Technicians in server rooms and plant cabinets have to set up and repair computers that have no screen or keyboard of their own. Often only one rack unit is free, in a rack of little depth. They need a 1U rack LCD KVM console: a drawer with a screen and a keyboard that is pulled out at the front, used standing, and pushed back.

It works one computer, or a separate KVM switch, over HDMI and USB. Its rear cables stay plugged in while the drawer moves. One hand must be able to unlock the shut drawer. When shut, drawer and screen must both stay shut while the rack is moved. Equipment directly above may stand 25 mm proud of the rack's face.

The maker is a sheet-metal enclosure shop that also assembles electronics. It makes straight folds, has no deep-drawing press, and assembles by hand.

| Need | Target or limit |
|---|---|
| Yearly volume | 3,000 |
| Rack | EIA-310, 19 inch, 1U: height under 44.45 mm, opening 450 mm, hole columns 465.1 mm apart, width up to 482.6 mm |
| Rear posts, outside face to outside face of the front ones | 500 to 680 mm |
| Depth when shut, without plugs and whatever reaches the rear posts | 550 mm at most |
| Mass | 10 kg at most |
| Picture | 1920 x 1080, diagonal at least 420 mm |
| Keyboard | number pad, standard 19 mm key pitch |
| Screen | opens at least 95 degrees, stays at any angle |
| Hands leaning on the front of the open drawer | 100 N |
| Push on the top edge of the open screen | 50 N |
| Pull on the locked drawer | 100 N |
| Force to release | 25 N at most |
| Mains | IEC C13 lead, 100 to 240 V, 30 W at most |
| Room | 0 to 40 °C |

**Design reasoning**

**What the loads ask**

The worst load is a pair of hands on the front edge of the open drawer. With 440 mm of travel that edge, the fascia's, stands 474 mm ahead of the ears, so 100 N gives 47 N m about the rack's face, on top of the drawer's own weight. A 50 N push on the top edge of the open screen, 358 mm from the hinge axis, gives 18 N m, or 19 N m on the release tab, which stands 20 mm above that edge. The 100 N pull on the locked drawer may fall on one side of the latch alone.

**Fitting a wide screen between slides**

The opening is 225 mm each side of centre. A rear bracket takes it to 220.2, a 2 mm rail to 218, and a ball slide needs 13.2 mm more. That leaves a tray 409.6 mm wide, enough for a 384 mm keyboard of 105 keys at 19 mm pitch.

A lid between the slides would still hold a 420 mm picture, but not the common 18.5 inch panel, which is 430.4 mm wide. I want the larger picture, because small text at full HD is hard to read standing. So the lid runs above the slides, between the rails. It is 433.4 mm wide, with 1.3 mm free each side.

The height then adds up as follows. The slide is 24 mm high and ends at 26.5 mm. The lid starts at 27.9 and is 15 mm thick, so the unit is 42.9 mm high. The keys end at 22.4, which leaves 5.5 mm under the lid.

**Bringing the screen clear of the equipment above**

For a standing reader the lid leans back to 100 degrees. Its top, with the release tab, is then about 67 mm behind the hinge axis. An ordinary 400 mm slide with 400 mm of travel would leave it only 17 mm ahead of the rack's face, where the unit above may reach 25. A 450 mm slide would reach, but would end 33 mm behind the rails and the rear box, and make the unit deeper. I take a 400 mm three-member slide with over-travel to 440 mm. The axis comes 124 mm ahead of the face and the lid stays 57 mm clear. A lock-out holds the drawer there.

**Hanging it on four posts**

On the front posts alone, 23.7 N m a side would pull about 750 N between the outer ear screws, which are 31.75 mm apart, and bend the ears. With rear posts 500 mm back, the same moment is a 47 N force. So each rail carries four pairs of shoulder rivets, and a C-shaped steel bracket slides over their heads. With two pairs still engaged it reaches posts from 422 to 764 mm apart.

**A lid that stays where it is put**

I estimate the lid at 3.2 kg, with its centre of mass 160 mm from the axis: 3.2 x 9.81 x 0.16 = 5.0 N m. Struts have no room in a 15 mm lid, and a detent holds only at set angles. Two friction hinges of 3.5 N m give 7 N m, and 5.6 at 20% under. Their shafts are hollow, with a 9 mm bore: the 5 mm video cable passes through one and the earth lead through the other.

The 1 mm sheet can't take the stop's torque at one spot. An aluminium beam, 18 x 13 mm, leads it from each hinge to the lid's side wall. A 3 mm steel angle leads it from the hinge's foot into the slide's screws.

**Mains stays still, signals travel**

A power supply in the tray would put mains on a moving cable. It goes into a fixed rear box instead, with the C14 inlet, fuse and switch. Only low voltage, signals and an earth lead cross to the drawer. The box is deep at the left for supply and inlet, and shallow elsewhere, leaving 23.9 mm below it for a cable arm.

A loose loop could hang into the unit below. Two stainless links carry the harness in a flat V. Their end pivots are 463 mm apart along the travel when the drawer is out, so each link must exceed 231.5 mm. At 245 mm the elbow opens to 142 degrees and never locks straight.

**One squeeze for two pins**

Latches in the tray would leave the lid free to lift in transit. I put a 6 mm steel pin at each front corner of the lid, through a hole in the rail, so that the pins hold both. The fingers draw a release bar 6 mm toward the handle's grip. Equipment that stands 25 mm proud would cover the handle's opening, so the bar also runs out through a notch in the handle's front. There it ends in a tab, 60 mm wide and 20 mm ahead of the handle, with a 5 mm lip to hook the fingers behind. Two bell cranks with arms of 20 and 16 mm turn that into 4.8 mm at each pin. The pins reach 3.2 mm past the rail's inner face, so they clear it by 1.6 mm.

The springs have 0.7 mm wire and 11 active turns, about 0.5 N/mm. Compressed 11.5 mm they give 5.7 N each, so the bar needs 2 x 5.7 x 16/20 = 9 N plus friction. A 30 degree ramp on each nose lets the drawer close with a push.

**Making 3,000 a year**

Tray, palm rest, deck, lid cover, bezel, box and box cover are 1 mm steel, punched and, except for the flat bezel, folded. They need straight bends, reliefs, and clinched nuts and standoffs for threads. Together they are about 0.59 m², or 4.6 kg; 1.5 mm sheet would add 2.3 kg and break the mass limit. Tray, lid cover and bezel are HC260LA, because DC01 could take a set when the screen is pushed. It springs back more when folded, so their bends are set on trial pieces. The box is galvanised and the others are powder coated, with bare spots for earthing.

Rails, brackets, links, cranks and bearers are laser cut, and folded where they have bends. Handle, caps, fascia and release bar are moulded in PC-ABS, with 2 mm walls on the shells and drafted sides. The pin supports are moulded in acetal. Pins and arm pivots are turned from free-cutting steel and nickel plated. The beams are sawn from extrusion, and one drilling pattern serves both sides.

Slides, hinges, panel, keyboard, touchpad, inlet, switch and a 12 V, 3.3 A supply are bought. The console draws 24 W from the mains, so its load stays below 2 A, and I expect vents to do without a fan.

**Order of assembly**

1. Press in the clinched parts, rivet the studs to the rails, and build the rear box.
2. Fit latch, hinges, beams and scaler board to the bezel. Screw the panel into the cover, close the lid, and add handle and caps.
3. Screw the bearers into the tray, and the rails with their slides to its sides. Fit hub board, keyboard, touchpad, fascia and cable arm, then the palm rest.
4. Screw on the lid, then the deck.
5. Join the rails with the box, attach arm and harness, and close the box.
6. Slide on the rear brackets.

**Check against the brief**

- Volume: no piece needs deep drawing, but 3,000 a year isn't shown; the hours of assembly by hand are to be worked out.
- Rack: met at nominal sizes. Height 42.9 mm, width 480.6 mm, hole columns 465.1 mm apart. The body is 449.4 mm wide before paint, so only 0.6 mm is left in the opening, and the fit is to be checked on the first units.
- Rear posts: met, 422 to 764 mm.
- Depth: met, about 503 mm from the release tab to the harness's bend behind the box. Only the brackets run on to the rear posts.
- Mass: met, 9.0 kg.
- Picture and keyboard: met, 1920 x 1080, 470 mm diagonal, number pad and 19 mm pitch.
- Screen: angle met, 100 degrees. Staying at any angle is to be tested: the hinges give 5.6 N m at worst against 5.0. That leaves only 11% on an estimated mass, so the lid is to be weighed.
- Equipment above: met. The finger opening ends 24 mm ahead of the rack's face, so a unit that stands 25 mm proud covers it, but the release tab stands from 42 to 62 mm ahead and stays free. With the screen open, the tab's tip is 124 - 67 = 57 mm ahead of the face, against 25. At 105 degrees it would be just 25, with nothing left for the stop's tolerance, so the hinges stop at 100. One degree more moves the tip back 6.5 mm, so the stop may be 4 degrees out.
- Leaning hands: not met by the slides' rating. The slides are rated for 20 kg, but this load sits at the very front: hands and shut lid alone ask 47 + 9 = 56 N m at the rack's face, against 20 x 9.81 x 0.227 = 45 N m for a load spread evenly. Slides with a higher rating must be found, and then tested.
- Push on the screen: to be tested. I estimate about 160 MPa in the sheet of tray and lid, or 160 x 378/358 = 169 MPa when the push falls on the release tab. That is above the 140 MPa usually assumed as DC01's lowest yield stress, so a soft batch could take a set. HC260LA yields at 260 MPa or more, 1.5 times the estimate.
- Pull on the locked drawer: to be tested. The pin sees about 90 MPa; the moulded parts and their screws are less certain, and their stresses are still to be worked out.
- Release: to be tested. I expect about 10 N pinched, and 19 N when a hooked finger also loads the pins, as it does at the tab. One hand does it, but pushing the open drawer home takes two, one for each slide's release lever.
- Staying shut in transit: to be tested. The pins hold drawer and lid, but their holes let the lid's front lift up to 2.9 mm if a shock overcomes the hinges. A strap that catches the release tab could also unlock the drawer, so the tab needs a transit lock, which isn't in the model yet.
- Computer and rear cables: met; the HDMI and USB sockets are in the fixed box, so their plugs don't move.
- Mains: inlet and voltage met, C14 and 100 to 240 V. The 24 W is under the limit of 30, but devices on the three USB A sockets could add 2.5 W each. All three together would make 31.5 W even before losses, which is over the limit, so the boards must cap the current that these sockets share.
- Room temperature: to be tested at 0 and 40 °C, once the heat in the rear box and the lid is worked out.

Another weak spot is sideways load. With the drawer right out, I estimate that 50 to 80 N from the side leaves a permanent set in the flat rails and slim slides. Stiffer ones would take width from the tray and the lid. This stays open: the buyer has to say what side load to expect, and if it is as high, rails and slides must change.

design.py (build123d, millimetres) builds the pieces and their assembly, and ends with product, the parts list, where each made piece names the folder of its shop programs. Its other words: bodies: what moves as one, the first standing still; joins: how the copies of a body hold; joints: a tree, each at 0 in the pose drawn; stops: copies that meet at the end of a range; loops: pins that close a linkage; springs: their two ends; cables: drawn only; order: each copy with the way it comes from, and how far; show: about six seconds of the product at work; stands: false if it is held, hung or bolted down; mounted: what a wall, door or bench holds; along: threaded on before the wire is fixed; in_place: wound, tied or threaded where it sits; carries: the load of its use; yearly: how many are made in a year; spec: the ratings, loads, sizes and flows of such a product; tools: tool points with their payload. Part 1 of 3:

FILE: design.py
"""1U short-depth rack console: an 18.5 inch screen in the lid and a keyboard in the tray of a drawer on ball slides."""
import math

from build123d import *


# The frame's y runs back from the front ears, the drawer's from the lid's front edge.
HEIGHT, DEPTH, EAR_X = 42.9, 430, 240.3
POST_X, POST_PITCH, EAR_SLOT = 465.1 / 2, 15.875, (10, 7)  # EIA-310, 19 inch, 1U
SHEET = 1
BEND = 2 * SHEET  # from a wall's outside to where the flat begins
UNDER = HEIGHT - SHEET  # underside of lid cover, deck and box cover
HOME, OUT, TRAVEL = 3, 152, 440  # lid's front edge when stowed; how far the drawer stands out; its whole travel
DRAWER_Y = HOME - OUT
STANDOFF_D, PCB = 4.2, 1.6  # the hole for a self-clinching M3 standoff or nut; a circuit board
SINKS = {3: (3.4, 4.8), 4: (4.5, 6.4), "rivet": (3.1, 4.5)}  # thread: clearance hole, flat head
DOWN = (0, 180, 0)

# Rails, slides and rear brackets
TRAY_X, SLIDE_L, SLIDE_DEEP, SLIDE_H, SLIDE_Z, SLIDE_FRONT = 204.8, 400, 12.7, 24, 14.5, 10
SLIDE_TAB = 0.5  # the slide's springy mounting tabs take up a side space of 12.7 to 13.5
TRAY_SCREWS, RAIL_SCREWS = (35, 150), (45, 165, 375)
RAIL_T, RAIL_Z, RAIL_NOSE, LEDGE_X = 2, (2, UNDER - SHEET), 19, 206
RAIL_IN = TRAY_X + SLIDE_TAB + SLIDE_DEEP
RAIL_OUT = RAIL_IN + RAIL_T
GUIDE_Y, GUIDE_PITCH, GUIDE_NECK, GUIDE_HEAD = (102, 250, 350, 420), 8, (4, 2), (7.5, 0.9)
BRACKET_T, BRACKET_X, CHANNEL = 1.5, 224.7, (22, 4.5)  # passes the 450 between the posts
BRACKET_FRONT, BRACKET_EAR, BRACKET_LEG = 238, 659, 19

# Rear box
BOX_LEFT, BOX_STEP, BOX_RIGHT, BOX_FRONT = -203, -89, 199, 357
BOX_LOW, BOX_HIGH = 3, 23.9  # undersides of the deep and the shallow part
BOX_MID, LEDGE_SCREW_X, LEDGE_PITCH = (BOX_FRONT + DEPTH) / 2, 212.5, 24
COVER_POSTS = [(s * 81, 424) for s in (-1, 1)]
COVER_TAB_PITCH, PRONGS = 157, (90, 104)
INLET_AT, SWITCH_AT, EARTH_AT = (-179, 23), (-145, 23), (-186, 368)
REAR_LIPS = [(-RAIL_OUT, INLET_AT[0] - 16.5), (INLET_AT[0] + 16.5, BOX_STEP)]  # of the cover, on both sides of the inlet
BOX_BOND, TRAY_BOND, LID_BOND = (105, 372), (60, 328), (-72, 290)  # studs of the bonding leads
SUPPLY, SUPPLY_AT, SUPPLY_HOLES = (76.2, 38.1), (-131, 383.5), (69.9, 31.8)
INTERFACE, INTERFACE_HOLES = (144, 64), (134, 52)
INTERFACE_AT = (0, DEPTH - SHEET - 0.5 - INTERFACE[1] / 2)
# x, window width, height and middle over the board: 3.5 mm jack, USB A twice, USB B, HDMI A
PORTS = {"jack": (-48, 7, 7, 3), "USB 1": (-26, 15.5, 8, 3.7), "USB 2": (-2, 15.5, 8, 3.7), "host": (22, 13, 13, 6), "HDMI": (48, 16.5, 7.5, 3.5)}
# Plugs of the inner cables, on their boards
POWER_PLUG, VIDEO_PLUG, LINK_PLUG = (-65, -14), (63, -2), (68, 15)
UPLINK_PLUG, KEYS_PLUG, PAD_PLUG = (10, 25), (-10, 25), (-28, 4)
LID_PLUG, PANEL_PLUG = (-49.5, 8.5), (41, 0)
GROMMET, GROMMET_BACK = (40, 16), 28  # oblong, so that the harness passes at a slant; how far it lies behind the box's clamp

# Cable arm
LINK_T, LINK_L, LINK_W, LINK_H, LINK_WEB, LINK_TIES = 1.2, 245, 9, 15.8, (50, 210), (65, 178)
ARM_X, ARM_BOX_Y, ARM_TRAY_Y, NYLON = 190, 387, 361, 0.8
PIVOT_D, PIVOT_PLAY, PIVOT_FLANGE, PIVOT_GROOVE, PIVOT_L, PIVOT_TAP = 6, 0.04, (14, 2), 18, 20, 6
LINK_Z = (BOX_HIGH - PIVOT_GROOVE, BOX_HIGH - PIVOT_GROOVE - LINK_T - NYLON)  # undersides of the rear and the front link
HARNESS_D, LOOP_R = 11, 21
# Nylon P-clips hold the harness under the box and in the tray, and the video cable in the lid
BOX_CLAMP, TRAY_CLAMP, LID_CLAMP, CLAMP_D, CLAMP_T, CLAMP_LEG = (135, 423), (160, 313), (72, 312.5), 10, 1.2, 8
BOX_CLAMP_TURN = 30  # toward the rear, so that the harness keeps a wide turn with the drawer home
SPACER_H = 3  # under the cranks, and under the lid's P-clip, which holds the video cable in line with the hinge's bore

# Tray
FLOOR, TRAY_BACK, PALM_Z, PALM_BACK = 0.9, 350, 19.9, 304
PALM_POSTS = [(s * x, y) for x, y in ((192, 12), (192, 130), (65, 130), (198, 209), (198, 274)) for s in (-1, 1)]
KEY_PITCH, KEYS, KEYS_Y, KEYBOARD_HOLES = 19, (384, 118), 209, (170, 126)
KEY_ROWS = [[1] * 20, [1] * 13 + [2] + [1] * 5, [1.5] + [1] * 12 + [1.5] + [1] * 5, [1.75] + [1] * 11 + [2.25] + [1] * 5,
            [2.25] + [1] * 10 + [2.75] + [1] * 5, [1.5] * 3 + [6.5] + [1] * 7 + [2]]  # 105 keys
PAD, PAD_Y, PAD_HOLES = (80, 68), 78, (92, 50)
HUB, HUB_AT, HUB_HOLES = (64, 58), (134, -0.5), (54, 40)
USB_AT, RESET_AT, USB_MOUTH, USB_LEGS = (120, 10), (151, 8), -35.5, (13.1, 10.3)
DECK_X, DECK_FRONT, DECK_STEP, WING_X, NOTCH = 213, 305, 327, 203, (105, 332)
DECK_SCREWS = [(s * x, y) for x, y in ((139, 322.5), (208, 341.5)) for s in (-1, 1)]

# Lid
LID_X, LID_BACK, LID_Z, TONGUE = 216.7, 300, 27.9, (101, 327)
BED = LID_Z + SHEET  # inner face of the bezel, which carries latch, scaler and hinges
BEAM_POST, LEAF_POST, LID_FIT = (163, 292.5), (59, 320.5), 0.4
BUMPERS = [(s * 150, 22) for s in (-1, 1)]
LID_TAB, LID_TAB_W = (169, -7), 18
PANEL, PICTURE, PANEL_Y, FOAM_T = (430.4, 254.6, 11), (409.8, 230.4), 151, 1  # the common outline of 18.5 inch modules
PANEL_SCREWS = (PANEL_Y - 65, PANEL_Y + 65)
SCALER, SCALER_Y, SCALER_HOLES = (108, 42), 302, [(-49, -16), (49, -16), (49, 16), (-40, 16)]
BUTTONS, LIGHTS, BUTTON_Y = (-21, -7, 7, 21), (33, 39), 287
AXIS_Y, AXIS_Z, OPEN = 313, (LID_Z + HEIGHT) / 2, 100  # right open, the release tab stays 57 before the rack's face
HINGE_X, HINGE_SHAFT, HINGE_BORE, HINGE_BAND, HINGE_LUG, LID_CABLE_D = 79, 10.8, 9, 12.8, (96, 100.5), 5
HINGE_FOOT, FOOT_T, HINGE_LEAF = [(120, AXIS_Y), (120, AXIS_Y + 16)], 2.5, (90, 302.5)
BEAM, BEAM_Y, BEAM_LEAD = (18, UNDER - BED), 288.5, 1.5  # section, middle and lead-in of the lid's beams
BEAM_SCREWS, BEAM_END_SCREWS, LEAF_SCREWS = [(120, BEAM_Y), (198, BEAM_Y)], (BEAM_Y - 5.5, BEAM_Y + 5.5), (84, 96)
BEARER_X, BEARER_W, BEARER_T = NOTCH[0] + 1, 66, 3
BEARER_SCREWS, BEARER_SIDE_SCREWS = [(128, AXIS_Y - 27), (128, AXIS_Y + 27)], (AXIS_Y - 26, AXIS_Y + 26)
BEARER_TOP = FLOOR + SHEET + BEARER_T

# Handle, caps and fascia
WALL, DRAFT, SKIRT_Z, SLOPE, CROWN_R, BLEND, BROW = 2, 1, 21, 9, 220, 10, 1.2
SEAM, SEAM_SLOPE = 155, 49 / 35.5  # the seams start at the lid's edge and run inward by so much a millimetre
NOSE, NOSE_R = -45, 1070
OPENING, OPENING_NOSE, OPENING_R = [(104, 0), (78, -22)], -27, 610
CAP_X, CAP_FRONT, LEG_X, LEG_Z = 216.5, [(92, -39.5), (168, -34.5), (230, 0)], 207.5, 9  # the left cap's corner runs down as a leg
FASCIA_Z, FASCIA = 18, [(200, -13), (166, -33.5), (103, -37.5), (97, -34)]
HANDLE_SCREWS = [(s * x, y) for x, y in ((45, -34.5), (98, -26)) for s in (-1, 1)]
CAP_SCREWS = [(148, -21), (182, -9)]
FASCIA_SCREWS = [(s * x, y) for x, y in ((60, -24), (180, -11)) for s in (-1, 1)]

# Latch
STROKE, PIN_D, PIN_Y, PIN_Z, PIN_TIP, PIN_BEVEL, PIN_RAMP = 6, 6, 9, AXIS_Z, 221.2, -2.5, 30
LOCK_HOLE = (7.8, 9.8)  # the pin finds it with the lid up to 2.9 ajar
CRANK_X, BAR_ARM, PIN_ARM, CRANK_T, CRANK_Z, PEG_D = 131, 20, 16, 1.5, BED + SPACER_H, 3
CRANK_Y, CRANK_TURN, PIN_STROKE = PIN_Y - PIN_ARM, math.degrees(math.atan(STROKE / 2 / BAR_ARM)), STROKE * PIN_ARM / BAR_ARM
BAR_PEG, PIN_PEG = (CRANK_X - BAR_ARM, CRANK_Y + STROKE / 2), (CRANK_X + PIN_STROKE / 2, PIN_Y)
PIN_END, PIN_FLATS = PIN_PEG[0] - 5, (12, 3.4)  # length of the flats that lie over the crank, and across them
SUPPORT_X, SUPPORT_L, SUPPORT_T, SUPPORT_BOSS, SUPPORT_BORE, SUPPORT_PARTING = 198.5, 32, 3, (11, 9.5), PIN_D + 0.2, 2
CLIP_T, CLIP_GROOVE = 0.7, 4  # DIN 6799 4
CLIP_X = SUPPORT_X + SUPPORT_L / 2 - SUPPORT_T - CLIP_T
PIN_SPRING, PIN_SPRING_FREE = (8, 0.7, SUPPORT_L - 2 * SUPPORT_T - CLIP_T), 32  # outside, wire, fitted length
BAR_Z, BAR_T, BAR_GRIP, BAR_BACK = BED + 0.1, 2.5, 85, 21
BAR_TAB = (30, -65)  # half its width, and its front edge, which stays in reach before equipment that stands proud above
BAR_STOP, BAR_GUIDES = (85, 9), [(0, -33.5), (0, 14)]  # posts that end its stroke, and two in line that keep it square
BAR_CLEAR = BAR_Z + BAR_T + 0.5  # underside of what the bar runs beneath

FOOT, TOP = (Align.CENTER, Align.CENTER, Align.MIN), (Align.CENTER, Align.CENTER, Align.MAX)
SIDES = (-1, 1)


def grid(centre, pitch, counts=(2, 2)):
    return [(centre[0] + p.position.X, centre[1] + p.position.Y) for p in GridLocations(*pitch, *counts).local_locations]


def both(points):
    return [(s * x, y) for s in SIDES for x, y in points]


def seats(points, z, turn=(0, 0, 0)):
    return [Location((x, y, z), turn) for x, y in points]


def side_seats(x, ys, z, facing=1, sides=SIDES):
    """On upright side walls, facing outward (1) or inward (-1)."""
    return [Location((s * x, y, z), (0, 90 * s * facing, 0)) for s in sides for y in ys]


SUPPLY_POSTS, INTERFACE_POSTS = grid(SUPPLY_AT, SUPPLY_HOLES), grid(INTERFACE_AT, INTERFACE_HOLES)
KEYBOARD_POSTS, PAD_POSTS, HUB_POSTS = grid((0, KEYS_Y), KEYBOARD_HOLES, (3, 2)), grid((0, PAD_Y), PAD_HOLES), grid(HUB_AT, HUB_HOLES)
SCALER_POSTS = [(-x, SCALER_Y + y) for x, y in SCALER_HOLES]  # it lies face down
LATCH_POSTS, CRANK_POSTS = both([BAR_STOP]) + BAR_GUIDES, both([(CRANK_X, CRANK_Y)])
SUPPORT_SCREWS = both([(SUPPORT_X + s * SUPPORT_BOSS[0], PIN_Y + SUPPORT_BOSS[1]) for s in SIDES])
BOX_EXIT = Pos(*BOX_CLAMP, BOX_HIGH) * Rot(Z=BOX_CLAMP_TURN)  # its x runs with the harness, through grommet and clamp
BOX_GROMMET, BOX_STUD = BOX_EXIT * Pos(-GROMMET_BACK), BOX_EXIT * Pos(0, -CLAMP_D / 2 - CLAMP_LEG)
TRAY_STUD, LID_STUD = ((x, y + way * (d / 2 + CLAMP_LEG)) for (x, y), d, way in ((TRAY_CLAMP, CLAMP_D, 1), (LID_CLAMP, LID_CABLE_D, -1)))
GUIDES = [(y, SLIDE_Z + s * GUIDE_PITCH / 2) for s in SIDES for y in GUIDE_Y]
LEDGE_NUTS = grid((LEDGE_SCREW_X, BOX_MID), (0, LEDGE_PITCH), (1, 3))
LEDGE_SCREWS, COVER_SCREWS = both(LEDGE_NUTS[::2]), both([LEDGE_NUTS[1]]) + COVER_POSTS
SUPPLY_Z, INTERFACE_Z, HUB_Z, SCALER_Z = BOX_LOW + 8, BOX_HIGH + 4, FLOOR + 4, LID_Z + 6
KEYBOARD_Z, PAD_Z, PANEL_Z = FLOOR + 10, FLOOR + 14, BED + FOAM_T


def block(xs, ys, zs, mode=Mode.ADD):
    with Locations((min(xs), min(ys), min(zs))):
        Box(*(abs(b - a) for a, b in (xs, ys, zs)), align=Align.MIN, mode=mode)


def holes(places, d, depth=SHEET):
    with Locations(*places):
        Hole(d / 2, depth)


def countersinks(places, thread=3, depth=SHEET):
    with Locations(*places):
        CounterSinkHole(SINKS[thread][0] / 2, SINKS[thread][1] / 2, depth, 90)


def folded(axis, span, points, t=SHEET, tight=1):
    """Sheet along an axis, bent at right angles with an inner radius of tight x t; it lies to the left of the points."""
    plane, way = {"x": (Plane.YZ, 1), "y": (Plane.XZ, -1), "z": (Plane.XY, 1)}[axis]
    line = [Vector(p) for p in points]
    left = [Vector(a.Y - b.Y, b.X - a.X).normalized() for a, b in zip(line, line[1:])]
    other = [p + n * t for p, n in zip(line, [left[0], *(a + b for a, b in zip(left, left[1:])), left[-1]])]
    with BuildPart() as sheet:
        with BuildSketch(plane.offset(way * span[0])):
            Polygon(*line, *other[::-1], align=None)
        extrude(amount=span[1] - span[0], dir=plane.z_dir * way)
        for p, q, a, b in zip(line[1:], other[1:], left, left[1:]):
            for corner, radius in zip((p, q) if a.cross(b).Z > 0 else (q, p), ((tight + 1) * t, tight * t)):
                fillet(sheet.edges().sort_by_distance(plane.offset(way * sum(span) / 2).from_local_coords(corner))[0], radius)
    return sheet.part


def plate(half, z, t=SHEET):
    """A flat sheet, symmetric about x = 0, from the points of its right half."""
    with BuildPart() as sheet:
        with BuildSketch(Plane.XY.offset(z)):
            Polygon(*half, *[(-x, y) for x, y in half[::-1]], align=None)
        extrude(amount=t, dir=(0, 0, 1))
    return sheet.part


def left_hand(part):
    return mirror(part, Plane.YZ)


def ear_slots(y, size=EAR_SLOT):
    with BuildPart() as slots:
        with BuildSketch(Plane.XZ.offset(-y)):
            with Locations(*grid((POST_X, HEIGHT / 2), (0, POST_PITCH), (1, 3))):
                SlotOverall(*size)
        extrude(amount=-RAIL_T)
    return slots.part


# ---- Fixed frame

def guide_seats(side, x=RAIL_OUT, facing=1):
    return [seat for y, z in GUIDES for seat in side_seats(x, [y], z, facing, [side])]


def make_right_rail():
    low, high = RAIL_Z
    with BuildPart() as rail:
        add(folded("z", (0, HEIGHT), [(RAIL_IN, RAIL_NOSE), (RAIL_IN, 0), (EAR_X, 0)], RAIL_T))
        fillet(rail.edges().filter_by(Axis.Y).group_by(Axis.X)[-1], 1.5)
        add(ear_slots(0), mode=Mode.SUBTRACT)
        block((RAIL_IN, RAIL_OUT), (RAIL_NOSE, BOX_FRONT), RAIL_Z)
        block((RAIL_IN, RAIL_OUT), (BOX_FRONT, DEPTH), (low, high - 3 * RAIL_T))
        add(folded("y", (BOX_FRONT + 3, DEPTH), [(RAIL_OUT, low), (RAIL_OUT, high), (LEDGE_X, high)], RAIL_T))  # ledge for the rear box
        holes(seats(LEDGE_NUTS, high), STANDOFF_D, RAIL_T)
        with BuildSketch(Plane.YZ.offset(RAIL_IN)):
            with Locations((HOME + PIN_Y, PIN_Z + (LOCK_HOLE[1] - LOCK_HOLE[0]) / 2)):
                RectangleRounded(*LOCK_HOLE, 2)
        extrude(amount=RAIL_T, mode=Mode.SUBTRACT)
        countersinks(guide_seats(1, RAIL_IN, -1), "rivet", RAIL_T)
        countersinks(side_seats(RAIL_OUT, RAIL_SCREWS, SLIDE_Z, sides=[1]), 4, RAIL_T)
    return rail.part


def make_left_rail():
    return left_hand(make_right_rail())


def make_right_bracket():
    high, deep = CHANNEL
    web, leg = BRACKET_X - BRACKET_T, BRACKET_EAR - BRACKET_LEG
    with BuildPart() as bracket:
        add(folded("z", (0, HEIGHT), [(EAR_X, BRACKET_EAR + BRACKET_T), (web, BRACKET_EAR + BRACKET_T), (web, leg)], BRACKET_T, 0.5))  # a tight bend clears the post's edge
        fillet(bracket.edges().filter_by(Axis.Y).group_by(Axis.X)[-1], 1.5)
        add(ear_slots(BRACKET_EAR, (9, 7)), mode=Mode.SUBTRACT)  # shorter, to keep clear of the bend
        with BuildSketch(Plane.XZ.offset(-BRACKET_FRONT)):  # two open hems, which run behind the heads of the guide studs
            with Locations((BRACKET_X - deep / 2, SLIDE_Z)):
                SlotOverall(high, deep, rotation=90)
                SlotOverall(high - 2 * BRACKET_T, deep - 2 * BRACKET_T, rotation=90, mode=Mode.SUBTRACT)
                Rectangle(deep, GUIDE_PITCH + GUIDE_NECK[0] + 0.8, align=(Align.MAX, Align.CENTER), mode=Mode.SUBTRACT)
        extrude(amount=BRACKET_FRONT - leg + 2)
        block((web, BRACKET_X), (leg - 2, leg), [SLIDE_Z + s * (high - deep) / 2 for s in SIDES])
    return bracket.part


def make_left_bracket():
    return left_hand(make_right_bracket())


def make_rear_box():
    inside, step = (BOX_FRONT + BEND, DEPTH - BEND), BOX_STEP - SHEET
    ledge, board = UNDER - SHEET, INTERFACE_Z + PCB
    with BuildPart() as box:
        add(folded("y", inside, [(-RAIL_OUT, ledge), (BOX_LEFT, ledge), (BOX_LEFT, BOX_LOW), (BOX_STEP, BOX_LOW),
                                 (BOX_STEP, BOX_HIGH), (BOX_RIGHT, BOX_HIGH), (BOX_RIGHT, ledge), (RAIL_OUT, ledge)]))
        for span, z, top in (((BOX_LEFT + BEND, BOX_STEP - BEND), BOX_LOW, ledge), ((BOX_STEP + SHEET, BOX_RIGHT - BEND), BOX_HIGH, UNDER)):
            add(folded("x", span, [(BOX_FRONT, ledge), (BOX_FRONT, z), (DEPTH, z), (DEPTH, top)]))  # lower behind the cover's lips
        for y in (BOX_FRONT, DEPTH - SHEET):  # the deep part's walls reach over the step
            block((BOX_STEP - BEND, BOX_STEP + 0.5), (y, y + SHEET), (BOX_LOW + 2 * BEND, ledge))
        # The rear wall laps the left one, which takes the push of the mains plug
        block((BOX_LEFT, BOX_LEFT + BEND), (DEPTH - SHEET, DEPTH), (BOX_LOW + 2 * BEND, ledge))
        block((BOX_LEFT, BOX_LEFT + SHEET), (DEPTH - BEND, DEPTH - SHEET - 0.3), (BOX_LOW + 10, ledge - 10))
        countersinks(seats(LEDGE_SCREWS, UNDER) + seats([(ARM_X, ARM_BOX_Y)], BOX_HIGH + SHEET))
        holes(seats(COVER_SCREWS[:2], UNDER), SINKS[3][0])
        holes(seats(SUPPLY_POSTS, BOX_LOW) + seats(INTERFACE_POSTS + COVER_POSTS, BOX_HIGH), STANDOFF_D)
        holes(seats([EARTH_AT], BOX_LOW) + seats([BOX_BOND], BOX_HIGH) + [BOX_STUD], 4)
        with BuildSketch(BOX_GROMMET):
            SlotOverall(*GROMMET)
        extrude(amount=SHEET, mode=Mode.SUBTRACT)
        with BuildSketch(Plane.XZ.offset(-DEPTH)):
            with Locations(INLET_AT):
                Rectangle(27.5, 32)  # IEC 60320 C14 with fuse drawer
            with Locations(SWITCH_AT):
                Rectangle(19.2, 13)
            with Locations(*grid((-113, SWITCH_AT[1]), (7, 7), (5, 4))):
                Circle(2)  # vents behind the supply
            for x, wide, high, z in PORTS.values():
                with Locations((x, board + z)):
                    Rectangle(wide, high)
        extrude(amount=SHEET, mode=Mode.SUBTRACT)
    return box.part

def make_box_cover():
    """Its underside stays bare round the screws, which earth it to the box."""
    front, lip, centre = BOX_FRONT - SHEET, 4, (BOX_LEFT + BOX_RIGHT) / 2
    with BuildPart() as cover:
        block((-RAIL_OUT, RAIL_OUT), (front + BEND, DEPTH), (UNDER, HEIGHT))
        add(folded("x", (BOX_LEFT, BOX_RIGHT), [(DEPTH, HEIGHT), (front, HEIGHT), (front, HEIGHT - lip)]))
        with Locations(*seats(grid((centre, front + SHEET / 2), (COVER_TAB_PITCH, 0), (3, 1)), HEIGHT - lip)):
            Box(9, SHEET, 2.5, align=TOP)
        rear = DEPTH + 0.1 + SHEET
        for x0, x1 in REAR_LIPS:  # they hold the inlet's wall against the pull of the mains plug
            block((x0 - BEND, x1 + BEND), (rear - BEND - 1, DEPTH), (UNDER, HEIGHT), Mode.SUBTRACT)
            add(folded("x", (x0, x1), [(rear, HEIGHT - 6), (rear, HEIGHT), (BOX_MID, HEIGHT)]))
        block((-RAIL_OUT, -LEDGE_X), (rear - SHEET, rear), (HEIGHT - 15, HEIGHT - 6))  # eye for a tie round the mains cord
        holes([Location((-(RAIL_OUT + LEDGE_X) / 2, rear, HEIGHT - 9), (90, 0, 0))], 5)
        with Locations(*[(x, DEPTH + 2, HEIGHT) for x in PRONGS]):
            Box(2.5, 4, SHEET, align=TOP)
        countersinks(seats(COVER_SCREWS, HEIGHT))
    return cover.part

def make_insulator():
    with BuildPart() as sheet:
        with BuildSketch():
            RectangleRounded(SUPPLY[0] + 3, SUPPLY[1] + 8, 2)
            with GridLocations(*SUPPLY_HOLES, 2, 2):
                Circle(STANDOFF_D / 2 + 0.15, mode=Mode.SUBTRACT)
        extrude(amount=0.5)
    return sheet.part


def make_arm_link():
    """A channel for the harness. The elbow's pivot lies in the plane of the web, so that two links fold flat."""
    half = LINK_W / 2
    with BuildPart() as link:
        add(folded("x", LINK_WEB, [(half, LINK_H), (-half, LINK_H), (-half, 0), (half, 0)], LINK_T))
        with BuildSketch(Plane.XY, Plane.XY.offset(LINK_H - LINK_T)):
            inner = 2 * LINK_T - half
            Polygon((0, -half), (LINK_WEB[0] - 6, -half), (LINK_WEB[0] - 3, inner), (LINK_WEB[1] + 3, inner), (LINK_L, -half - 4.8),
                    (LINK_L, -half + 4.8), (LINK_WEB[1], half), (0, half), align=None)
            Circle(half + 1)
            Circle(PIVOT_D / 2, mode=Mode.SUBTRACT)
            with Locations((LINK_L, -half)):
                Circle(5)
                Circle(2.1, mode=Mode.SUBTRACT)
        extrude(amount=LINK_T)
    return link.part


def make_arm_pivot():
    """Screwed flat to the sheet. Both flanges of a link bear on its shank, so that the elbow doesn't sag below the rack unit."""
    with BuildPart() as pivot:
        with BuildSketch(Plane.XZ):
            Rectangle(PIVOT_FLANGE[0] / 2, PIVOT_FLANGE[1], align=Align.MIN)
            Rectangle((PIVOT_D - PIVOT_PLAY) / 2, PIVOT_L, align=Align.MIN)
            with Locations((CLIP_GROOVE / 2, PIVOT_GROOVE)):
                Rectangle(PIVOT_D, CLIP_T + 0.1, align=Align.MIN, mode=Mode.SUBTRACT)
        revolve()
        chamfer(pivot.faces().sort_by(Axis.Z)[-1].edges(), 0.3)
        Hole(3 / 2, PIVOT_TAP)
        Hole(2.5 / 2, PIVOT_TAP + 1)
    return pivot.part


# ---- Tray

def make_tray():
    x, back, shelf, rim = TRAY_X - BEND, TRAY_BACK - BEND, NOTCH[1] + 3, PALM_Z - SHEET
    rear = [(TRAY_BACK, UNDER), (shelf, UNDER)]
    with BuildPart() as tray:
        add(folded("y", (0, back), [(-TRAY_X, rim), (-TRAY_X, FLOOR), (TRAY_X, FLOOR), (TRAY_X, rim)]))
        add(folded("x", (-x, x), [(0, FLOOR), (TRAY_BACK, FLOOR), *rear]))
        add(folded("x", (-DECK_X, DECK_X), [(TRAY_BACK, LID_Z + 1), *rear]))  # shelf for the deck, out over the slides
        for s in SIDES:
            block((s * TRAY_X, s * (TRAY_X - SHEET)), (DECK_FRONT + 2, shelf), (rim, UNDER - 3))
        for u, y in DECK_SCREWS[:2]:
            block((u - 6, u + 6), (y - 6, shelf), (UNDER - SHEET, UNDER))
        block((ARM_X - 24, x), (back, TRAY_BACK), (FLOOR, PALM_Z + 4), Mode.SUBTRACT)  # the harness swings in it without touching
        block((ARM_X - 21, ARM_X + 9), (back, ARM_TRAY_Y + 7), (FLOOR, FLOOR + SHEET))  # tab for the cable arm, cut from the rear wall
        add(plate([(196, 0), (196, -11), (165, -29.5), (98, -31)], FLOOR))  # closes the fascia from below
        holes(seats(PALM_POSTS + KEYBOARD_POSTS + PAD_POSTS + HUB_POSTS, FLOOR) + seats(DECK_SCREWS, UNDER), STANDOFF_D)
        holes(side_seats(TRAY_X, TRAY_SCREWS + BEARER_SIDE_SCREWS, SLIDE_Z), SINKS[4][0])
        holes(seats([TRAY_BOND, TRAY_STUD], FLOOR), 4)
        countersinks(seats(FASCIA_SCREWS + both(BEARER_SCREWS) + [(ARM_X, ARM_TRAY_Y)], FLOOR, DOWN))
    return tray.part


def about_axis(points):
    """Holes of the bearer: it is symmetric, so that one piece serves both sides."""
    return sorted({(x, s * (y - AXIS_Y)) for x, y in points for s in SIDES})


def make_hinge_bearer():
    """Leads a hinge's torque past the tray's thin floor, into two of the slide's screws."""
    x, floor = TRAY_X - SHEET, FLOOR + SHEET
    with BuildPart() as bearer:
        add(folded("y", (-BEARER_W / 2, BEARER_W / 2), [(BEARER_X, floor), (x, floor), (x, PALM_Z - SHEET - 0.3)], BEARER_T))
        holes(seats(about_axis(BEARER_SCREWS + HINGE_FOOT), floor), 3, BEARER_T)
        holes(seats(about_axis([TRAY_STUD]), floor) + side_seats(x, [y - AXIS_Y for y in BEARER_SIDE_SCREWS], SLIDE_Z, sides=[1]), SINKS[4][0], BEARER_T)
    return bearer.part


def make_palm_rest():
    x, front, low = TRAY_X - SHEET - BEARER_T - 0.5, 0.5, FLOOR + 2
    with BuildPart() as rest:
        add(folded("x", (-x, x), [(PALM_BACK, PALM_Z - 8), (PALM_BACK, PALM_Z), (front, PALM_Z), (front, low)]))
        block((-TRAY_X, TRAY_X), (front + BEND + 1, PALM_BACK - BEND - 1), (PALM_Z - SHEET, PALM_Z))  # lies on the tray's walls
        block([HUB_AT[0] + s * (HUB[0] / 2 + 2) for s in SIDES], (front, front + SHEET), (low, PALM_Z - 5), Mode.SUBTRACT)
        for size, y in ((KEYS, KEYS_Y), (PAD, PAD_Y)):
            with Locations((0, y, PALM_Z)):
                Box(size[0] + 1, size[1] + 1, SHEET, align=TOP, mode=Mode.SUBTRACT)
        countersinks(seats(PALM_POSTS, PALM_Z))
    return rest.part


def make_deck():
    x, y = NOTCH
    with BuildPart() as deck:
        add(plate([(DECK_X, TRAY_BACK), (DECK_X, DECK_STEP), (WING_X, DECK_STEP), (WING_X, DECK_FRONT + BEND), (x, DECK_FRONT + BEND), (x, y + BEND)], UNDER))
        for span, front in (((-WING_X, -x), DECK_FRONT), ((BEND - x, x - BEND), y), ((x, WING_X), DECK_FRONT)):
            add(folded("x", span, [(TRAY_BACK, HEIGHT), (front, HEIGHT), (front, PALM_Z + 0.5)]))
        countersinks(seats(DECK_SCREWS, HEIGHT))
    return deck.part


# ---- Lid

def make_lid_cover():
    x, back = LID_X - BEND, LID_BACK - BEND
    with BuildPart() as cover:
        add(folded("y", (BEND, back), [(LID_X, LID_Z), (LID_X, HEIGHT), (-LID_X, HEIGHT), (-LID_X, LID_Z)]))
        add(folded("x", (-x, x), [(back, HEIGHT), (0, HEIGHT), (0, BED)]))  # the bezel bears on it as the lid is lifted
        block((-CRANK_X, CRANK_X), (0, SHEET), (BED, BAR_CLEAR), Mode.SUBTRACT)  # for the release bar
        for span, y in (((-x, -TONGUE[0] - BEND), LID_BACK), ((-TONGUE[0], TONGUE[0]), TONGUE[1]), ((TONGUE[0] + BEND, x), LID_BACK)):
            add(folded("x", span, [(y, LID_Z), (y, HEIGHT), (BEND, HEIGHT)]))
        for s in SIDES:
            block((s * (BAR_PEG[0] - 5), s * (CRANK_X + 10)), (0, SHEET), (LID_Z, CRANK_Z + CRANK_T + 1), Mode.SUBTRACT)
            block((s * LID_X, s * x), (PIN_Y - PIN_D / 2 - 0.4, PIN_Y + PIN_D / 2 + 0.4), (LID_Z, PIN_Z + PIN_D / 2 + 0.3), Mode.SUBTRACT)
        for u, y in both([LID_TAB]):  # screwed to the bezel under the caps, so that the cover takes a side knock on the handle
            block([u + s * (LID_TAB_W / 2 + 2) for s in SIDES], (0, SHEET), (BED, BED + 2 * BEND), Mode.SUBTRACT)
            add(folded("x", [u + s * LID_TAB_W / 2 for s in SIDES], [(0, HEIGHT - BEND), (0, BED + SHEET), (y - 5, BED + SHEET)]))
            holes([(u, y, BED)], STANDOFF_D)
        countersinks(seats(both([BEAM_POST, LEAF_POST]), HEIGHT) + side_seats(LID_X, PANEL_SCREWS + BEAM_END_SCREWS, AXIS_Z))
    return cover.part


def make_bezel():
    x, back = LID_X - SHEET - LID_FIT, LID_BACK - SHEET - LID_FIT
    with BuildPart() as bezel:
        add(plate([(TONGUE[0], TONGUE[1] - SHEET - LID_FIT), (TONGUE[0], back), (x, back), (x, 0), (207, 0), (207, -6), (166, -28.5), (103, -32.5), (97, -36.5), (20, -40.5)], LID_Z))
        with Locations((0, PANEL_Y, LID_Z)):
            Box(PICTURE[0] + 1.2, PICTURE[1] + 1.2, SHEET, align=FOOT, mode=Mode.SUBTRACT)
        holes(seats(SCALER_POSTS + LATCH_POSTS + CRANK_POSTS, LID_Z), STANDOFF_D)
        holes(seats([LID_BOND, LID_STUD], LID_Z), 4)
        holes(seats([(u, BUTTON_Y) for u in BUTTONS], LID_Z), SINKS[4][0])
        holes(seats([(u, BUTTON_Y) for u in LIGHTS], LID_Z), SINKS[3][0])
        countersinks(seats(SUPPORT_SCREWS + HANDLE_SCREWS + both([*CAP_SCREWS, *BEAM_SCREWS, HINGE_LEAF, LID_TAB]), LID_Z, DOWN))
    return bezel.part


def make_lid_beam():
    """Leads a hinge's torque from the narrow tongue out to the cover's side wall, and joins both skins."""
    end, (wide, high) = LID_X - SHEET, BEAM
    with BuildPart() as beam:
        block((HINGE_X, end), (-wide / 2, wide / 2), (-high / 2, high / 2))
        chamfer(beam.edges().filter_by(Axis.Y).group_by(Axis.X)[-1], BEAM_LEAD)
        holes([(x, y - BEAM_Y) for x, y in (*BEAM_SCREWS, BEAM_POST)], 3, high)
        holes(side_seats(end, [y - BEAM_Y for y in BEAM_END_SCREWS], 0, sides=[1]), 3, 7)
        holes(side_seats(end, [y - BEAM_Y for y in BEAM_END_SCREWS], 0, sides=[1]), 2.5, 8)
        countersinks(seats([(x, -wide / 2) for x in LEAF_SCREWS], 0, (90, 0, 0)), 4, wide)
    return beam.part


def make_panel_foam():  # adhesive on both faces, so that it holds the bezel's narrow sides flat
    with BuildPart() as foam:
        with BuildSketch():
            RectangleRounded(PANEL[0] - 2, PANEL[1] - 2, 1)
            RectangleRounded(PICTURE[0] + 4, PICTURE[1] + 4, 1, mode=Mode.SUBTRACT)
        extrude(amount=FOAM_T)
    return foam.part


# ---- Mouldings: each is its outer body less the same body one wall smaller

def prism(points, z, taper, inset=0, blended=()):
    with BuildPart() as solid:
        with BuildSketch(Plane.XY.offset(z)) as plan:
            Polygon(*points, align=None)
            if inset:
                offset(amount=-inset, kind=Kind.INTERSECTION)
            for corner in blended:
                fillet(plan.vertices().sort_by_distance(corner)[0], BLEND - inset)
        extrude(amount=HEIGHT + 1 - z, taper=taper)
    return solid.part


def bow(nose, radius, z, taper, inset=0):
    """A face that is an arc in plan, foremost at y = nose, and leans back by taper."""
    high = HEIGHT + 1 - z
    with BuildPart() as solid:
        with Locations((0, nose + radius, z)):
            Cone(radius - inset, radius - inset - high * math.tan(math.radians(taper)), high, align=FOOT)
    return solid.part


def crown(inset):
    """The top of handle and caps, which falls away from the lid."""
    with BuildPart() as solid:
        with BuildSketch(Plane.YZ):
            with Locations((4, HEIGHT - CROWN_R)):
                Circle(CROWN_R - inset)
            Rectangle(-4 * NOSE, 2 * HEIGHT + 2, mode=Mode.INTERSECT)
        extrude(amount=EAR_X, both=True)
    return solid.part


def brow(body):
    """The edges where the top meets the faces that look forward and lean back."""
    top = body.faces().sort_by(lambda f: f.normal_at().Z)[-1]
    front = [f for f in body.faces() if 0.05 < f.normal_at().Z < 0.3 and f.normal_at().Y < -0.4]
    return [e for f in front for e in f.edges() if e in top.edges()]


def bosses(points, z, room, ribs_from=None):
    """Bosses for 3 mm thread-forming screws, from z up to the skin over the room; ribs tie them to the walls before and behind."""
    with BuildPart() as solid:
        if ribs_from:
            with BuildSketch(Plane.XY.offset(ribs_from)):
                with Locations(*points):
                    Rectangle(1.3, 50)
            extrude(amount=12, taper=-0.5)
        with Locations(*seats(points, z)):
            Cone(2.7, 3, 18, align=FOOT)
            Cone(1.25, 1.1, 18, align=FOOT, mode=Mode.SUBTRACT)
        add(room, mode=Mode.INTERSECT)
    return solid.part


def handle_body(inset=0):
    rear, reach = 10 if inset else 0, 50
    (x0, y0), (x1, y1) = OPENING
    flare = (x0 - x1) / (y0 - y1)
    with BuildPart() as body:
        add(prism([(s * (SEAM + y * SEAM_SLOPE), y) for s, y in ((-1, -reach), (1, -reach), (1, rear), (-1, rear))], SKIRT_Z, DRAFT, inset))
        add(bow(NOSE, NOSE_R, SKIRT_Z, SLOPE, inset), mode=Mode.INTERSECT)
        add(crown(inset), mode=Mode.INTERSECT)
        opening = prism([(s * (x0 + y * flare), y) for s, y in ((-1, -reach), (1, -reach), (1, 20), (-1, 20))], SKIRT_Z, -1, -inset)
        add(opening & bow(OPENING_NOSE, OPENING_R, SKIRT_Z, -1, -inset), mode=Mode.SUBTRACT)
        fillet(brow(body), BROW / 2 if inset else BROW)
    return body.part


def bar_passage():
    """The release bar runs under the rim of the handle's opening, and its tab through a notch in the front, open below."""
    tab = BAR_TAB[0] + 0.5
    return plate([(OPENING[0][0] + 14, 1), (OPENING[1][0] + 4, OPENING_NOSE - 3), (tab, OPENING_NOSE - 3), (tab, NOSE - 1)], SKIRT_Z, BAR_CLEAR - SKIRT_Z)


def make_handle():
    with BuildPart() as handle:
        add(handle_body())
        add(room := handle_body(WALL), mode=Mode.SUBTRACT)
        add(bosses(HANDLE_SCREWS, BED, room, BAR_CLEAR))
        add(bow(NOSE, NOSE_R, SKIRT_Z, SLOPE, WALL) & plate([(SEAM + 5, 1), (SEAM + 5, NOSE)], SKIRT_Z, BED - SKIRT_Z), mode=Mode.SUBTRACT)  # stands on the bezel
        add(bar_passage(), mode=Mode.SUBTRACT)
    return handle.part


def cap_front(inset=0):
    return prism([*CAP_FRONT, (CAP_FRONT[-1][0], 30), (CAP_FRONT[0][0], 30)], LEG_Z, SLOPE, inset, CAP_FRONT[1:2])


def cap_body(inset=0):
    rear, reach, seam = 10 if inset else 0, 40, SEAM + 0.2
    with BuildPart() as body:
        add(prism([(seam - reach * SEAM_SLOPE, -reach), (CAP_X, -reach), (CAP_X, rear), (seam + rear * SEAM_SLOPE, rear)], LEG_Z, DRAFT, inset))
        add(cap_front(inset), mode=Mode.INTERSECT)
        add(crown(inset), mode=Mode.INTERSECT)
        fillet(brow(body), BROW / 2 if inset else BROW)
    return body.part


def cap(leg):
    with BuildPart() as shell:
        add(cap_body())
        add(room := cap_body(WALL), mode=Mode.SUBTRACT)
        add(bosses(CAP_SCREWS, BED, room))
        add(cap_front(WALL) & plate([(LEG_X, 1), (LEG_X, NOSE)], LEG_Z, BED - LEG_Z), mode=Mode.SUBTRACT)  # stands on the bezel
        with BuildSketch(Plane.XZ.offset(-1)):
            x = LEG_X if leg else EAR_X
            Polygon((0, 0), (x + 0.5, 0), (x, SKIRT_Z), (0, SKIRT_Z), align=None)
        extrude(amount=-NOSE, mode=Mode.SUBTRACT)
    return shell.part


def make_right_cap():
    return cap(leg=False)


def make_left_cap():
    return left_hand(cap(leg=True))


def fascia_body(inset=0):
    rear, half = 12 if inset else 0, [(FASCIA[0][0], 12), *FASCIA]
    with BuildPart() as body:
        add(prism([*half[::-1], *[(-x, y) for x, y in half]], FLOOR, 5, inset, both(FASCIA[1:2])))
        add(prism([(-EAR_X, 2 * NOSE), (EAR_X, 2 * NOSE), (EAR_X, rear), (-EAR_X, rear)], FLOOR, DRAFT), mode=Mode.INTERSECT)
        split(bisect_by=Plane.XY.offset(FASCIA_Z - inset), keep=Keep.BOTTOM)
        fillet(brow(body), BROW / 2 if inset else BROW)
    return body.part


def fascia_ports():
    """The USB window and the pinhole over the reset switch."""
    with BuildPart() as ports:
        with BuildSketch(Plane.XZ.offset(28)):
            with Locations(USB_AT):
                RectangleRounded(15.2, 7.6, 0.5)
            with Locations(RESET_AT):
                Circle(1.5)
        extrude(amount=60)
    return ports.part


def make_fascia():
    with BuildPart() as fascia:
        add(fascia_body())
        add(room := fascia_body(WALL), mode=Mode.SUBTRACT)
        add(bosses(FASCIA_SCREWS, FLOOR + SHEET, room))
        add(fascia_ports(), mode=Mode.SUBTRACT)
    return fascia.part


# ---- Latch

def make_release_bar():
    """The floor of the handle's opening: its ridge or its front tab is drawn forward, and its pegs turn the cranks."""
    top, (px, py), (half, front) = BAR_Z + BAR_T, BAR_PEG, BAR_TAB
    with BuildPart() as bar:
        add(plate([(px - 8, BAR_BACK), (px + 4, py + 4), (px + 4, py - 4), (px - 9, py - 4), (OPENING[1][0] + 2, OPENING_NOSE + 2), (half, OPENING_NOSE - 2), (half, front + 4), (half - 4, front)], BAR_Z, BAR_T))
        with BuildSketch(Plane.XY.offset(BAR_Z)):
            with Locations(*both([(BAR_STOP[0], BAR_STOP[1] + STROKE / 2)])):
                SlotOverall(STROKE + STANDOFF_D + 0.2, STANDOFF_D + 0.6, rotation=90)
            with Locations(*[(x, y + STROKE / 2) for x, y in BAR_GUIDES]):
                SlotCenterToCenter(STROKE + 2, STANDOFF_D + 0.2, rotation=90)
            with Locations(*[(x, y + STROKE) for x, y in HANDLE_SCREWS[:2]]):
                Circle(3.4)  # clears the handle's bosses
        extrude(amount=BAR_T, mode=Mode.SUBTRACT)
        with BuildSketch(Plane.XY.offset(top)):
            with Locations((0, -16.5)):
                SlotOverall(BAR_GRIP, 3)
            with Locations((0, front + 2)):
                SlotOverall(2 * half - 8, 3)  # the tab's lip
        extrude(amount=5, taper=1)
        with Locations((0, -4, top)):
            Box(2 * OPENING[1][0], 1.5, 0.8, align=FOOT)
        with Locations(*seats(both([BAR_PEG]), top)):
            Cylinder(PEG_D / 2, 2.5, align=FOOT)
    return bar.part


def make_crank():
    with BuildPart() as crank:
        with BuildSketch():
            Circle(5.5)
            for arm, angle in ((PIN_ARM, 90), (BAR_ARM, 180)):
                with PolarLocations(arm / 2, 1, angle):
                    SlotCenterToCenter(arm + 1, 8)
                with PolarLocations(arm, 1, angle):
                    SlotOverall(PEG_D + 1.6, PEG_D + 0.4, mode=Mode.SUBTRACT)
            Circle(STANDOFF_D / 2 + 0.15, mode=Mode.SUBTRACT)
        extrude(amount=CRANK_T / 2, both=True)
    return crank.part

def make_lock_pin():
    """Along x, its nose at the origin. The ramp faces the rack, so that the ear cams it in. Ramp, shank and peg are greased."""
    with BuildPart() as pin:
        with BuildSketch():
            Rectangle(PIN_TIP - PIN_END, PIN_D / 2, align=(Align.MAX, Align.MIN))
            with Locations((CLIP_X - PIN_TIP, CLIP_GROOVE / 2)):
                Rectangle(CLIP_T + 0.1, PIN_D, align=Align.MIN, mode=Mode.SUBTRACT)
        revolve(axis=Axis.X)
        chamfer(pin.faces().sort_by(Axis.X)[-1].edges(), 0.3)
        with BuildSketch():
            Polygon((0, PIN_BEVEL), (0, PIN_BEVEL + PIN_D), (-PIN_D * math.tan(math.radians(PIN_RAMP)), PIN_BEVEL + PIN_D), align=None)
        extrude(amount=PIN_D, both=True, mode=Mode.SUBTRACT)
        tail = PIN_END - PIN_TIP
        for s in SIDES:
            block((tail, tail + PIN_FLATS[0]), (-PIN_D, PIN_D), (s * PIN_FLATS[1] / 2, s * PIN_D), Mode.SUBTRACT)
        holes([(PIN_PEG[0] - PIN_TIP, 0)], PEG_D, PIN_D)  # for a spring pin, ISO 8752
    return pin.part


def support_body():
    (x, y), half = SUPPORT_BOSS, SUPPORT_L / 2
    with BuildPart() as body:
        with BuildSketch(Plane.XY.offset(SUPPORT_PARTING)) as plan:
            with Locations((0, 1)):
                Rectangle(SUPPORT_L, 15)
            with Locations((0, -1)):
                Rectangle(2 * (half - SUPPORT_T), 14, mode=Mode.SUBTRACT)
            with Locations(*both([(x, y)])):
                Circle(3)
        extrude(amount=UNDER - 0.2 - BED - SUPPORT_PARTING, taper=0.5)
        extrude(plan.sketch, -SUPPORT_PARTING)
    return body.part


def support_bore():
    with BuildPart() as bore:
        with BuildSketch(Plane.YZ.offset(-SUPPORT_L / 2)):
            with Locations((0, PIN_Z - BED)):
                Circle(SUPPORT_BORE / 2)
        extrude(amount=2 * SUPPORT_L)
    return bore.part


def make_pin_support():
    """Two acetal cheeks, in which the pin slides freely under its side load."""
    with BuildPart() as support:
        add(support_body())
        add(support_bore(), mode=Mode.SUBTRACT)
        with Locations(*both([SUPPORT_BOSS])):
            Cone(1.25, 1.15, 10.5, align=FOOT, mode=Mode.SUBTRACT)
    return support.part

def tube(outside, bore, length):
    with BuildPart() as part:
        Cylinder(outside / 2, length, align=FOOT)
        if bore:
            Hole(bore / 2)
    return part.part


def make_pin_spring():
    return tube(PIN_SPRING[0], PIN_SPRING[0] - 2 * PIN_SPRING[1], PIN_SPRING[2])


# ---- Boards

def board(size, screws):
    with BuildPart() as pcb:
        Box(*size, PCB, align=FOOT)
        holes(screws, 3.2, PCB)
    return pcb.part


def make_interface_board():
    return board(INTERFACE, grid((0, 0), INTERFACE_HOLES))


def make_hub_board():
    with BuildPart() as pcb:
        add(board(HUB, grid((0, 0), HUB_HOLES)))
        holes(grid((USB_AT[0] - HUB_AT[0], USB_MOUTH + USB_LEGS[1] - HUB_AT[1]), (USB_LEGS[0], 0), (2, 1)), 2.3, PCB)  # the socket's legs
    return pcb.part


def make_scaler_board():
    return board(SCALER, SCALER_HOLES)


# ---- Bought units

def slide_member(high, web, lip, length):
    """A channel of the slide along y; z runs from the drawer's side (0) to the rail's."""
    with BuildPart() as member:
        add(folded("y", (0, length), [(-high / 2, lip), (-high / 2, web), (high / 2, web), (high / 2, lip)][::1 if web < lip else -1]))
        with Locations(*[(s * x, length / 2, 7.6) for s in SIDES for x in (SLIDE_H / 2 - 2, SLIDE_H / 2 - 5)]):
            Cylinder(1.35, length, rotation=(90, 0, 0), mode=Mode.SUBTRACT)  # ball tracks
    return member.part


def make_slide_outer():  # the widest member rides on the tray, the narrowest is on the rail
    with BuildPart() as member:
        add(slide_member(SLIDE_H, 0, SLIDE_DEEP - 1.5, SLIDE_L))
        with Locations(*[(0, y - SLIDE_FRONT, -SLIDE_TAB) for y in TRAY_SCREWS + BEARER_SIDE_SCREWS]):
            Cylinder(4, SLIDE_TAB, align=FOOT)
            Cylinder(2.8, 3 + SLIDE_TAB, align=FOOT)
            Hole(2, 4)
        # The lock-out's release lever, pressed flat; it springs up before the middle member when the drawer is right out
        block((-4, 4), (TRAVEL / 2 - 50, TRAVEL / 2), (1, 2))
        block((-4, 4), (TRAVEL / 2 - 15, TRAVEL / 2), (2, 3))
        block((-4, 4), (0, 1), (0, SLIDE_DEEP - 3))  # stop
    return member.part


def make_slide_middle():
    with BuildPart() as member:
        add(slide_member(SLIDE_H - 6, 3.4, SLIDE_DEEP - 1.4, SLIDE_L - 1))
        with Locations(*[(s * x, y, 7.6) for s in SIDES for x, y in ((SLIDE_H / 2 - 2, 90), (SLIDE_H / 2 - 5, 310))]):
            Cylinder(1.3, 160, rotation=(90, 0, 0))  # rows of balls
        with Locations(*[(s * (SLIDE_H / 2 - 3.5), y, 7.6) for s in SIDES for y in (90, 310)]):
            Box(1, 160, 2.8)
    return member.part


def make_slide_inner():
    with BuildPart() as member:
        add(slide_member(SLIDE_H - 12, SLIDE_DEEP, 5.2, SLIDE_L - 1))
        with Locations(*[(0, y - HOME - SLIDE_FRONT - 1, SLIDE_DEEP) for y in RAIL_SCREWS]):
            Cylinder(2.8, 3, align=TOP)
            Hole(2, 3)
        block((-4, 4), (SLIDE_L - 1, SLIDE_L), (3, SLIDE_DEEP))  # stop
    return member.part


def on_axis(x):
    return Plane((x, AXIS_Y, AXIS_Z), (0, 1, 0), (1, 0, 0))


def make_right_hinge_base():
    """Bracket and hollow shaft; the lug on the shaft meets the leaf when the lid is right open."""
    with BuildPart() as base:
        add(folded("y", (DECK_FRONT + 1.5, NOTCH[1] + 2), [(BEARER_X, UNDER - 0.5), (BEARER_X, BEARER_TOP), (HINGE_FOOT[0][0] + 8, BEARER_TOP)], FOOT_T))
        holes(seats(HINGE_FOOT, BEARER_TOP), SINKS[3][0], FOOT_T)
        with BuildSketch(on_axis(HINGE_X)):
            Circle(HINGE_SHAFT / 2)
        extrude(amount=BEARER_X - HINGE_X)
        with BuildSketch(on_axis(HINGE_LUG[0] + 0.2)):
            Rectangle(HINGE_BAND, 4, rotation=90 - OPEN, align=(Align.MIN, Align.MAX))
            Circle(HINGE_BAND / 2, mode=Mode.INTERSECT)
        extrude(amount=HINGE_LUG[1] - HINGE_LUG[0])
        mouths = [on_axis(x).location * turn for x, turn in ((HINGE_X, Rot(*DOWN)), (BEARER_X + FOOT_T, Rot()))]
        with Locations(*mouths):
            CounterSinkHole(HINGE_BORE / 2, HINGE_BORE / 2 + 0.5, BEARER_X - HINGE_X, 90)
    return base.part


def make_right_hinge_leaf():
    """Screwed to the lid's beam, bezel and cover."""
    (x, y), front = LEAF_POST, BEAM_Y + BEAM[0] / 2
    with BuildPart() as leaf:
        block((x - 3.5, HINGE_X + 10), (y - 3, y + 3.5), (BED, UNDER))
        block((HINGE_X, HINGE_LUG[1]), (front, AXIS_Y), (BED, UNDER))
        with BuildSketch(on_axis(HINGE_X)):
            Circle(HINGE_BAND / 2)  # the spring band
        extrude(amount=HINGE_LUG[0] - HINGE_X)
        holes([on_axis(HINGE_LUG[1]).location], HINGE_SHAFT, HINGE_LUG[1] - HINGE_X)
        holes(seats([LEAF_POST], UNDER) + seats([HINGE_LEAF], BED), 3, 5)
        holes(seats([(u, front) for u in LEAF_SCREWS], AXIS_Z, (90, 0, 0)), 4, 8.5)
    return leaf.part


def make_left_hinge_base():
    return left_hand(make_right_hinge_base())


def make_left_hinge_leaf():
    return left_hand(make_right_hinge_leaf())


def make_glass():
    with BuildPart() as glass:
        Box(PICTURE[0] + 2, PICTURE[1] + 2, 0.5, align=FOOT)
    return glass.part


def make_panel():
    with BuildPart() as panel:
        Box(*PANEL, align=FOOT)
        Box(PICTURE[0] + 4, PICTURE[1] + 4, 0.5, align=FOOT, mode=Mode.SUBTRACT)
        holes(side_seats(PANEL[0] / 2, [y - PANEL_Y for y in PANEL_SCREWS], AXIS_Z - PANEL_Z), 3, 3.5)
    return panel.part


def make_keyboard():
    top = PALM_Z - 1 - KEYBOARD_Z
    with BuildPart() as keyboard:
        Box(KEYS[0], KEYBOARD_HOLES[1] + 8, 1, align=FOOT)
        Box(*KEYS, top, align=FOOT)
        holes(grid((0, 0), KEYBOARD_HOLES, (3, 2)), 3.2)
        with BuildSketch(Plane.XY.offset(top)):
            for k, row in enumerate(KEY_ROWS):
                for i, wide in enumerate(row):
                    with Locations(((sum(row[:i]) + (wide - sum(row)) / 2) * KEY_PITCH, (2.5 - k) * KEY_PITCH)):
                        Rectangle(wide * KEY_PITCH - 3, KEY_PITCH - 3)
        extrude(amount=3.5)
    return keyboard.part


def make_touchpad():
    top = PALM_Z - PAD_Z
    with BuildPart() as pad:
        Box(PAD_HOLES[0] + 8, PAD[1], 1, align=FOOT)
        Box(*PAD, top, align=FOOT)
        holes(grid((0, 0), PAD_HOLES), 3.2)
        block((-PAD[0] / 2, PAD[0] / 2), (-19, -18), (top - 1, top), Mode.SUBTRACT)  # two buttons
        block((-0.5, 0.5), (-PAD[1] / 2, -19), (top - 1, top), Mode.SUBTRACT)
    return pad.part


def make_usb_socket():
    """USB 2.0 type A, mouth 12.5 x 5.1 at y = 0."""
    with BuildPart() as socket:
        block((-6.6, 6.6), (0, 14), (-2.9, 2.9))
        block((-6.6, 6.6), (7, 14), (HUB_Z + PCB - USB_AT[1], 0))
        block((-7.2, 7.2), (0, 0.5), (-3.4, 3.4))
        block((-6.25, 6.25), (0, 9), (-2.55, 2.55), Mode.SUBTRACT)
        block((-5.55, 5.55), (0.5, 9), (0.1, 1.9))
        with Locations(*seats(grid((0, USB_LEGS[1]), (USB_LEGS[0], 0), (2, 1)), -2)):
            Box(0.4, 2, 4.5, align=TOP)
    return socket.part


def make_supply_board():
    return board(SUPPLY, grid((0, 0), SUPPLY_HOLES))


def make_supply_parts():
    with BuildPart() as parts:
        block((-2, 18), (-13, 13), (0, 21))  # transformer
        block((-26, -17), (-12, -2), (0, 15))  # mains choke
        with Locations((-11, 7), (24, 7), (24, -7)):
            Cylinder(5, 19, align=FOOT)
        with Locations(*grid((0, 0), (SUPPLY[0] - 7, 0), (2, 1))):
            Box(6, 12, 8, align=FOOT)  # mains plug at -x, output at +x
    return parts.part
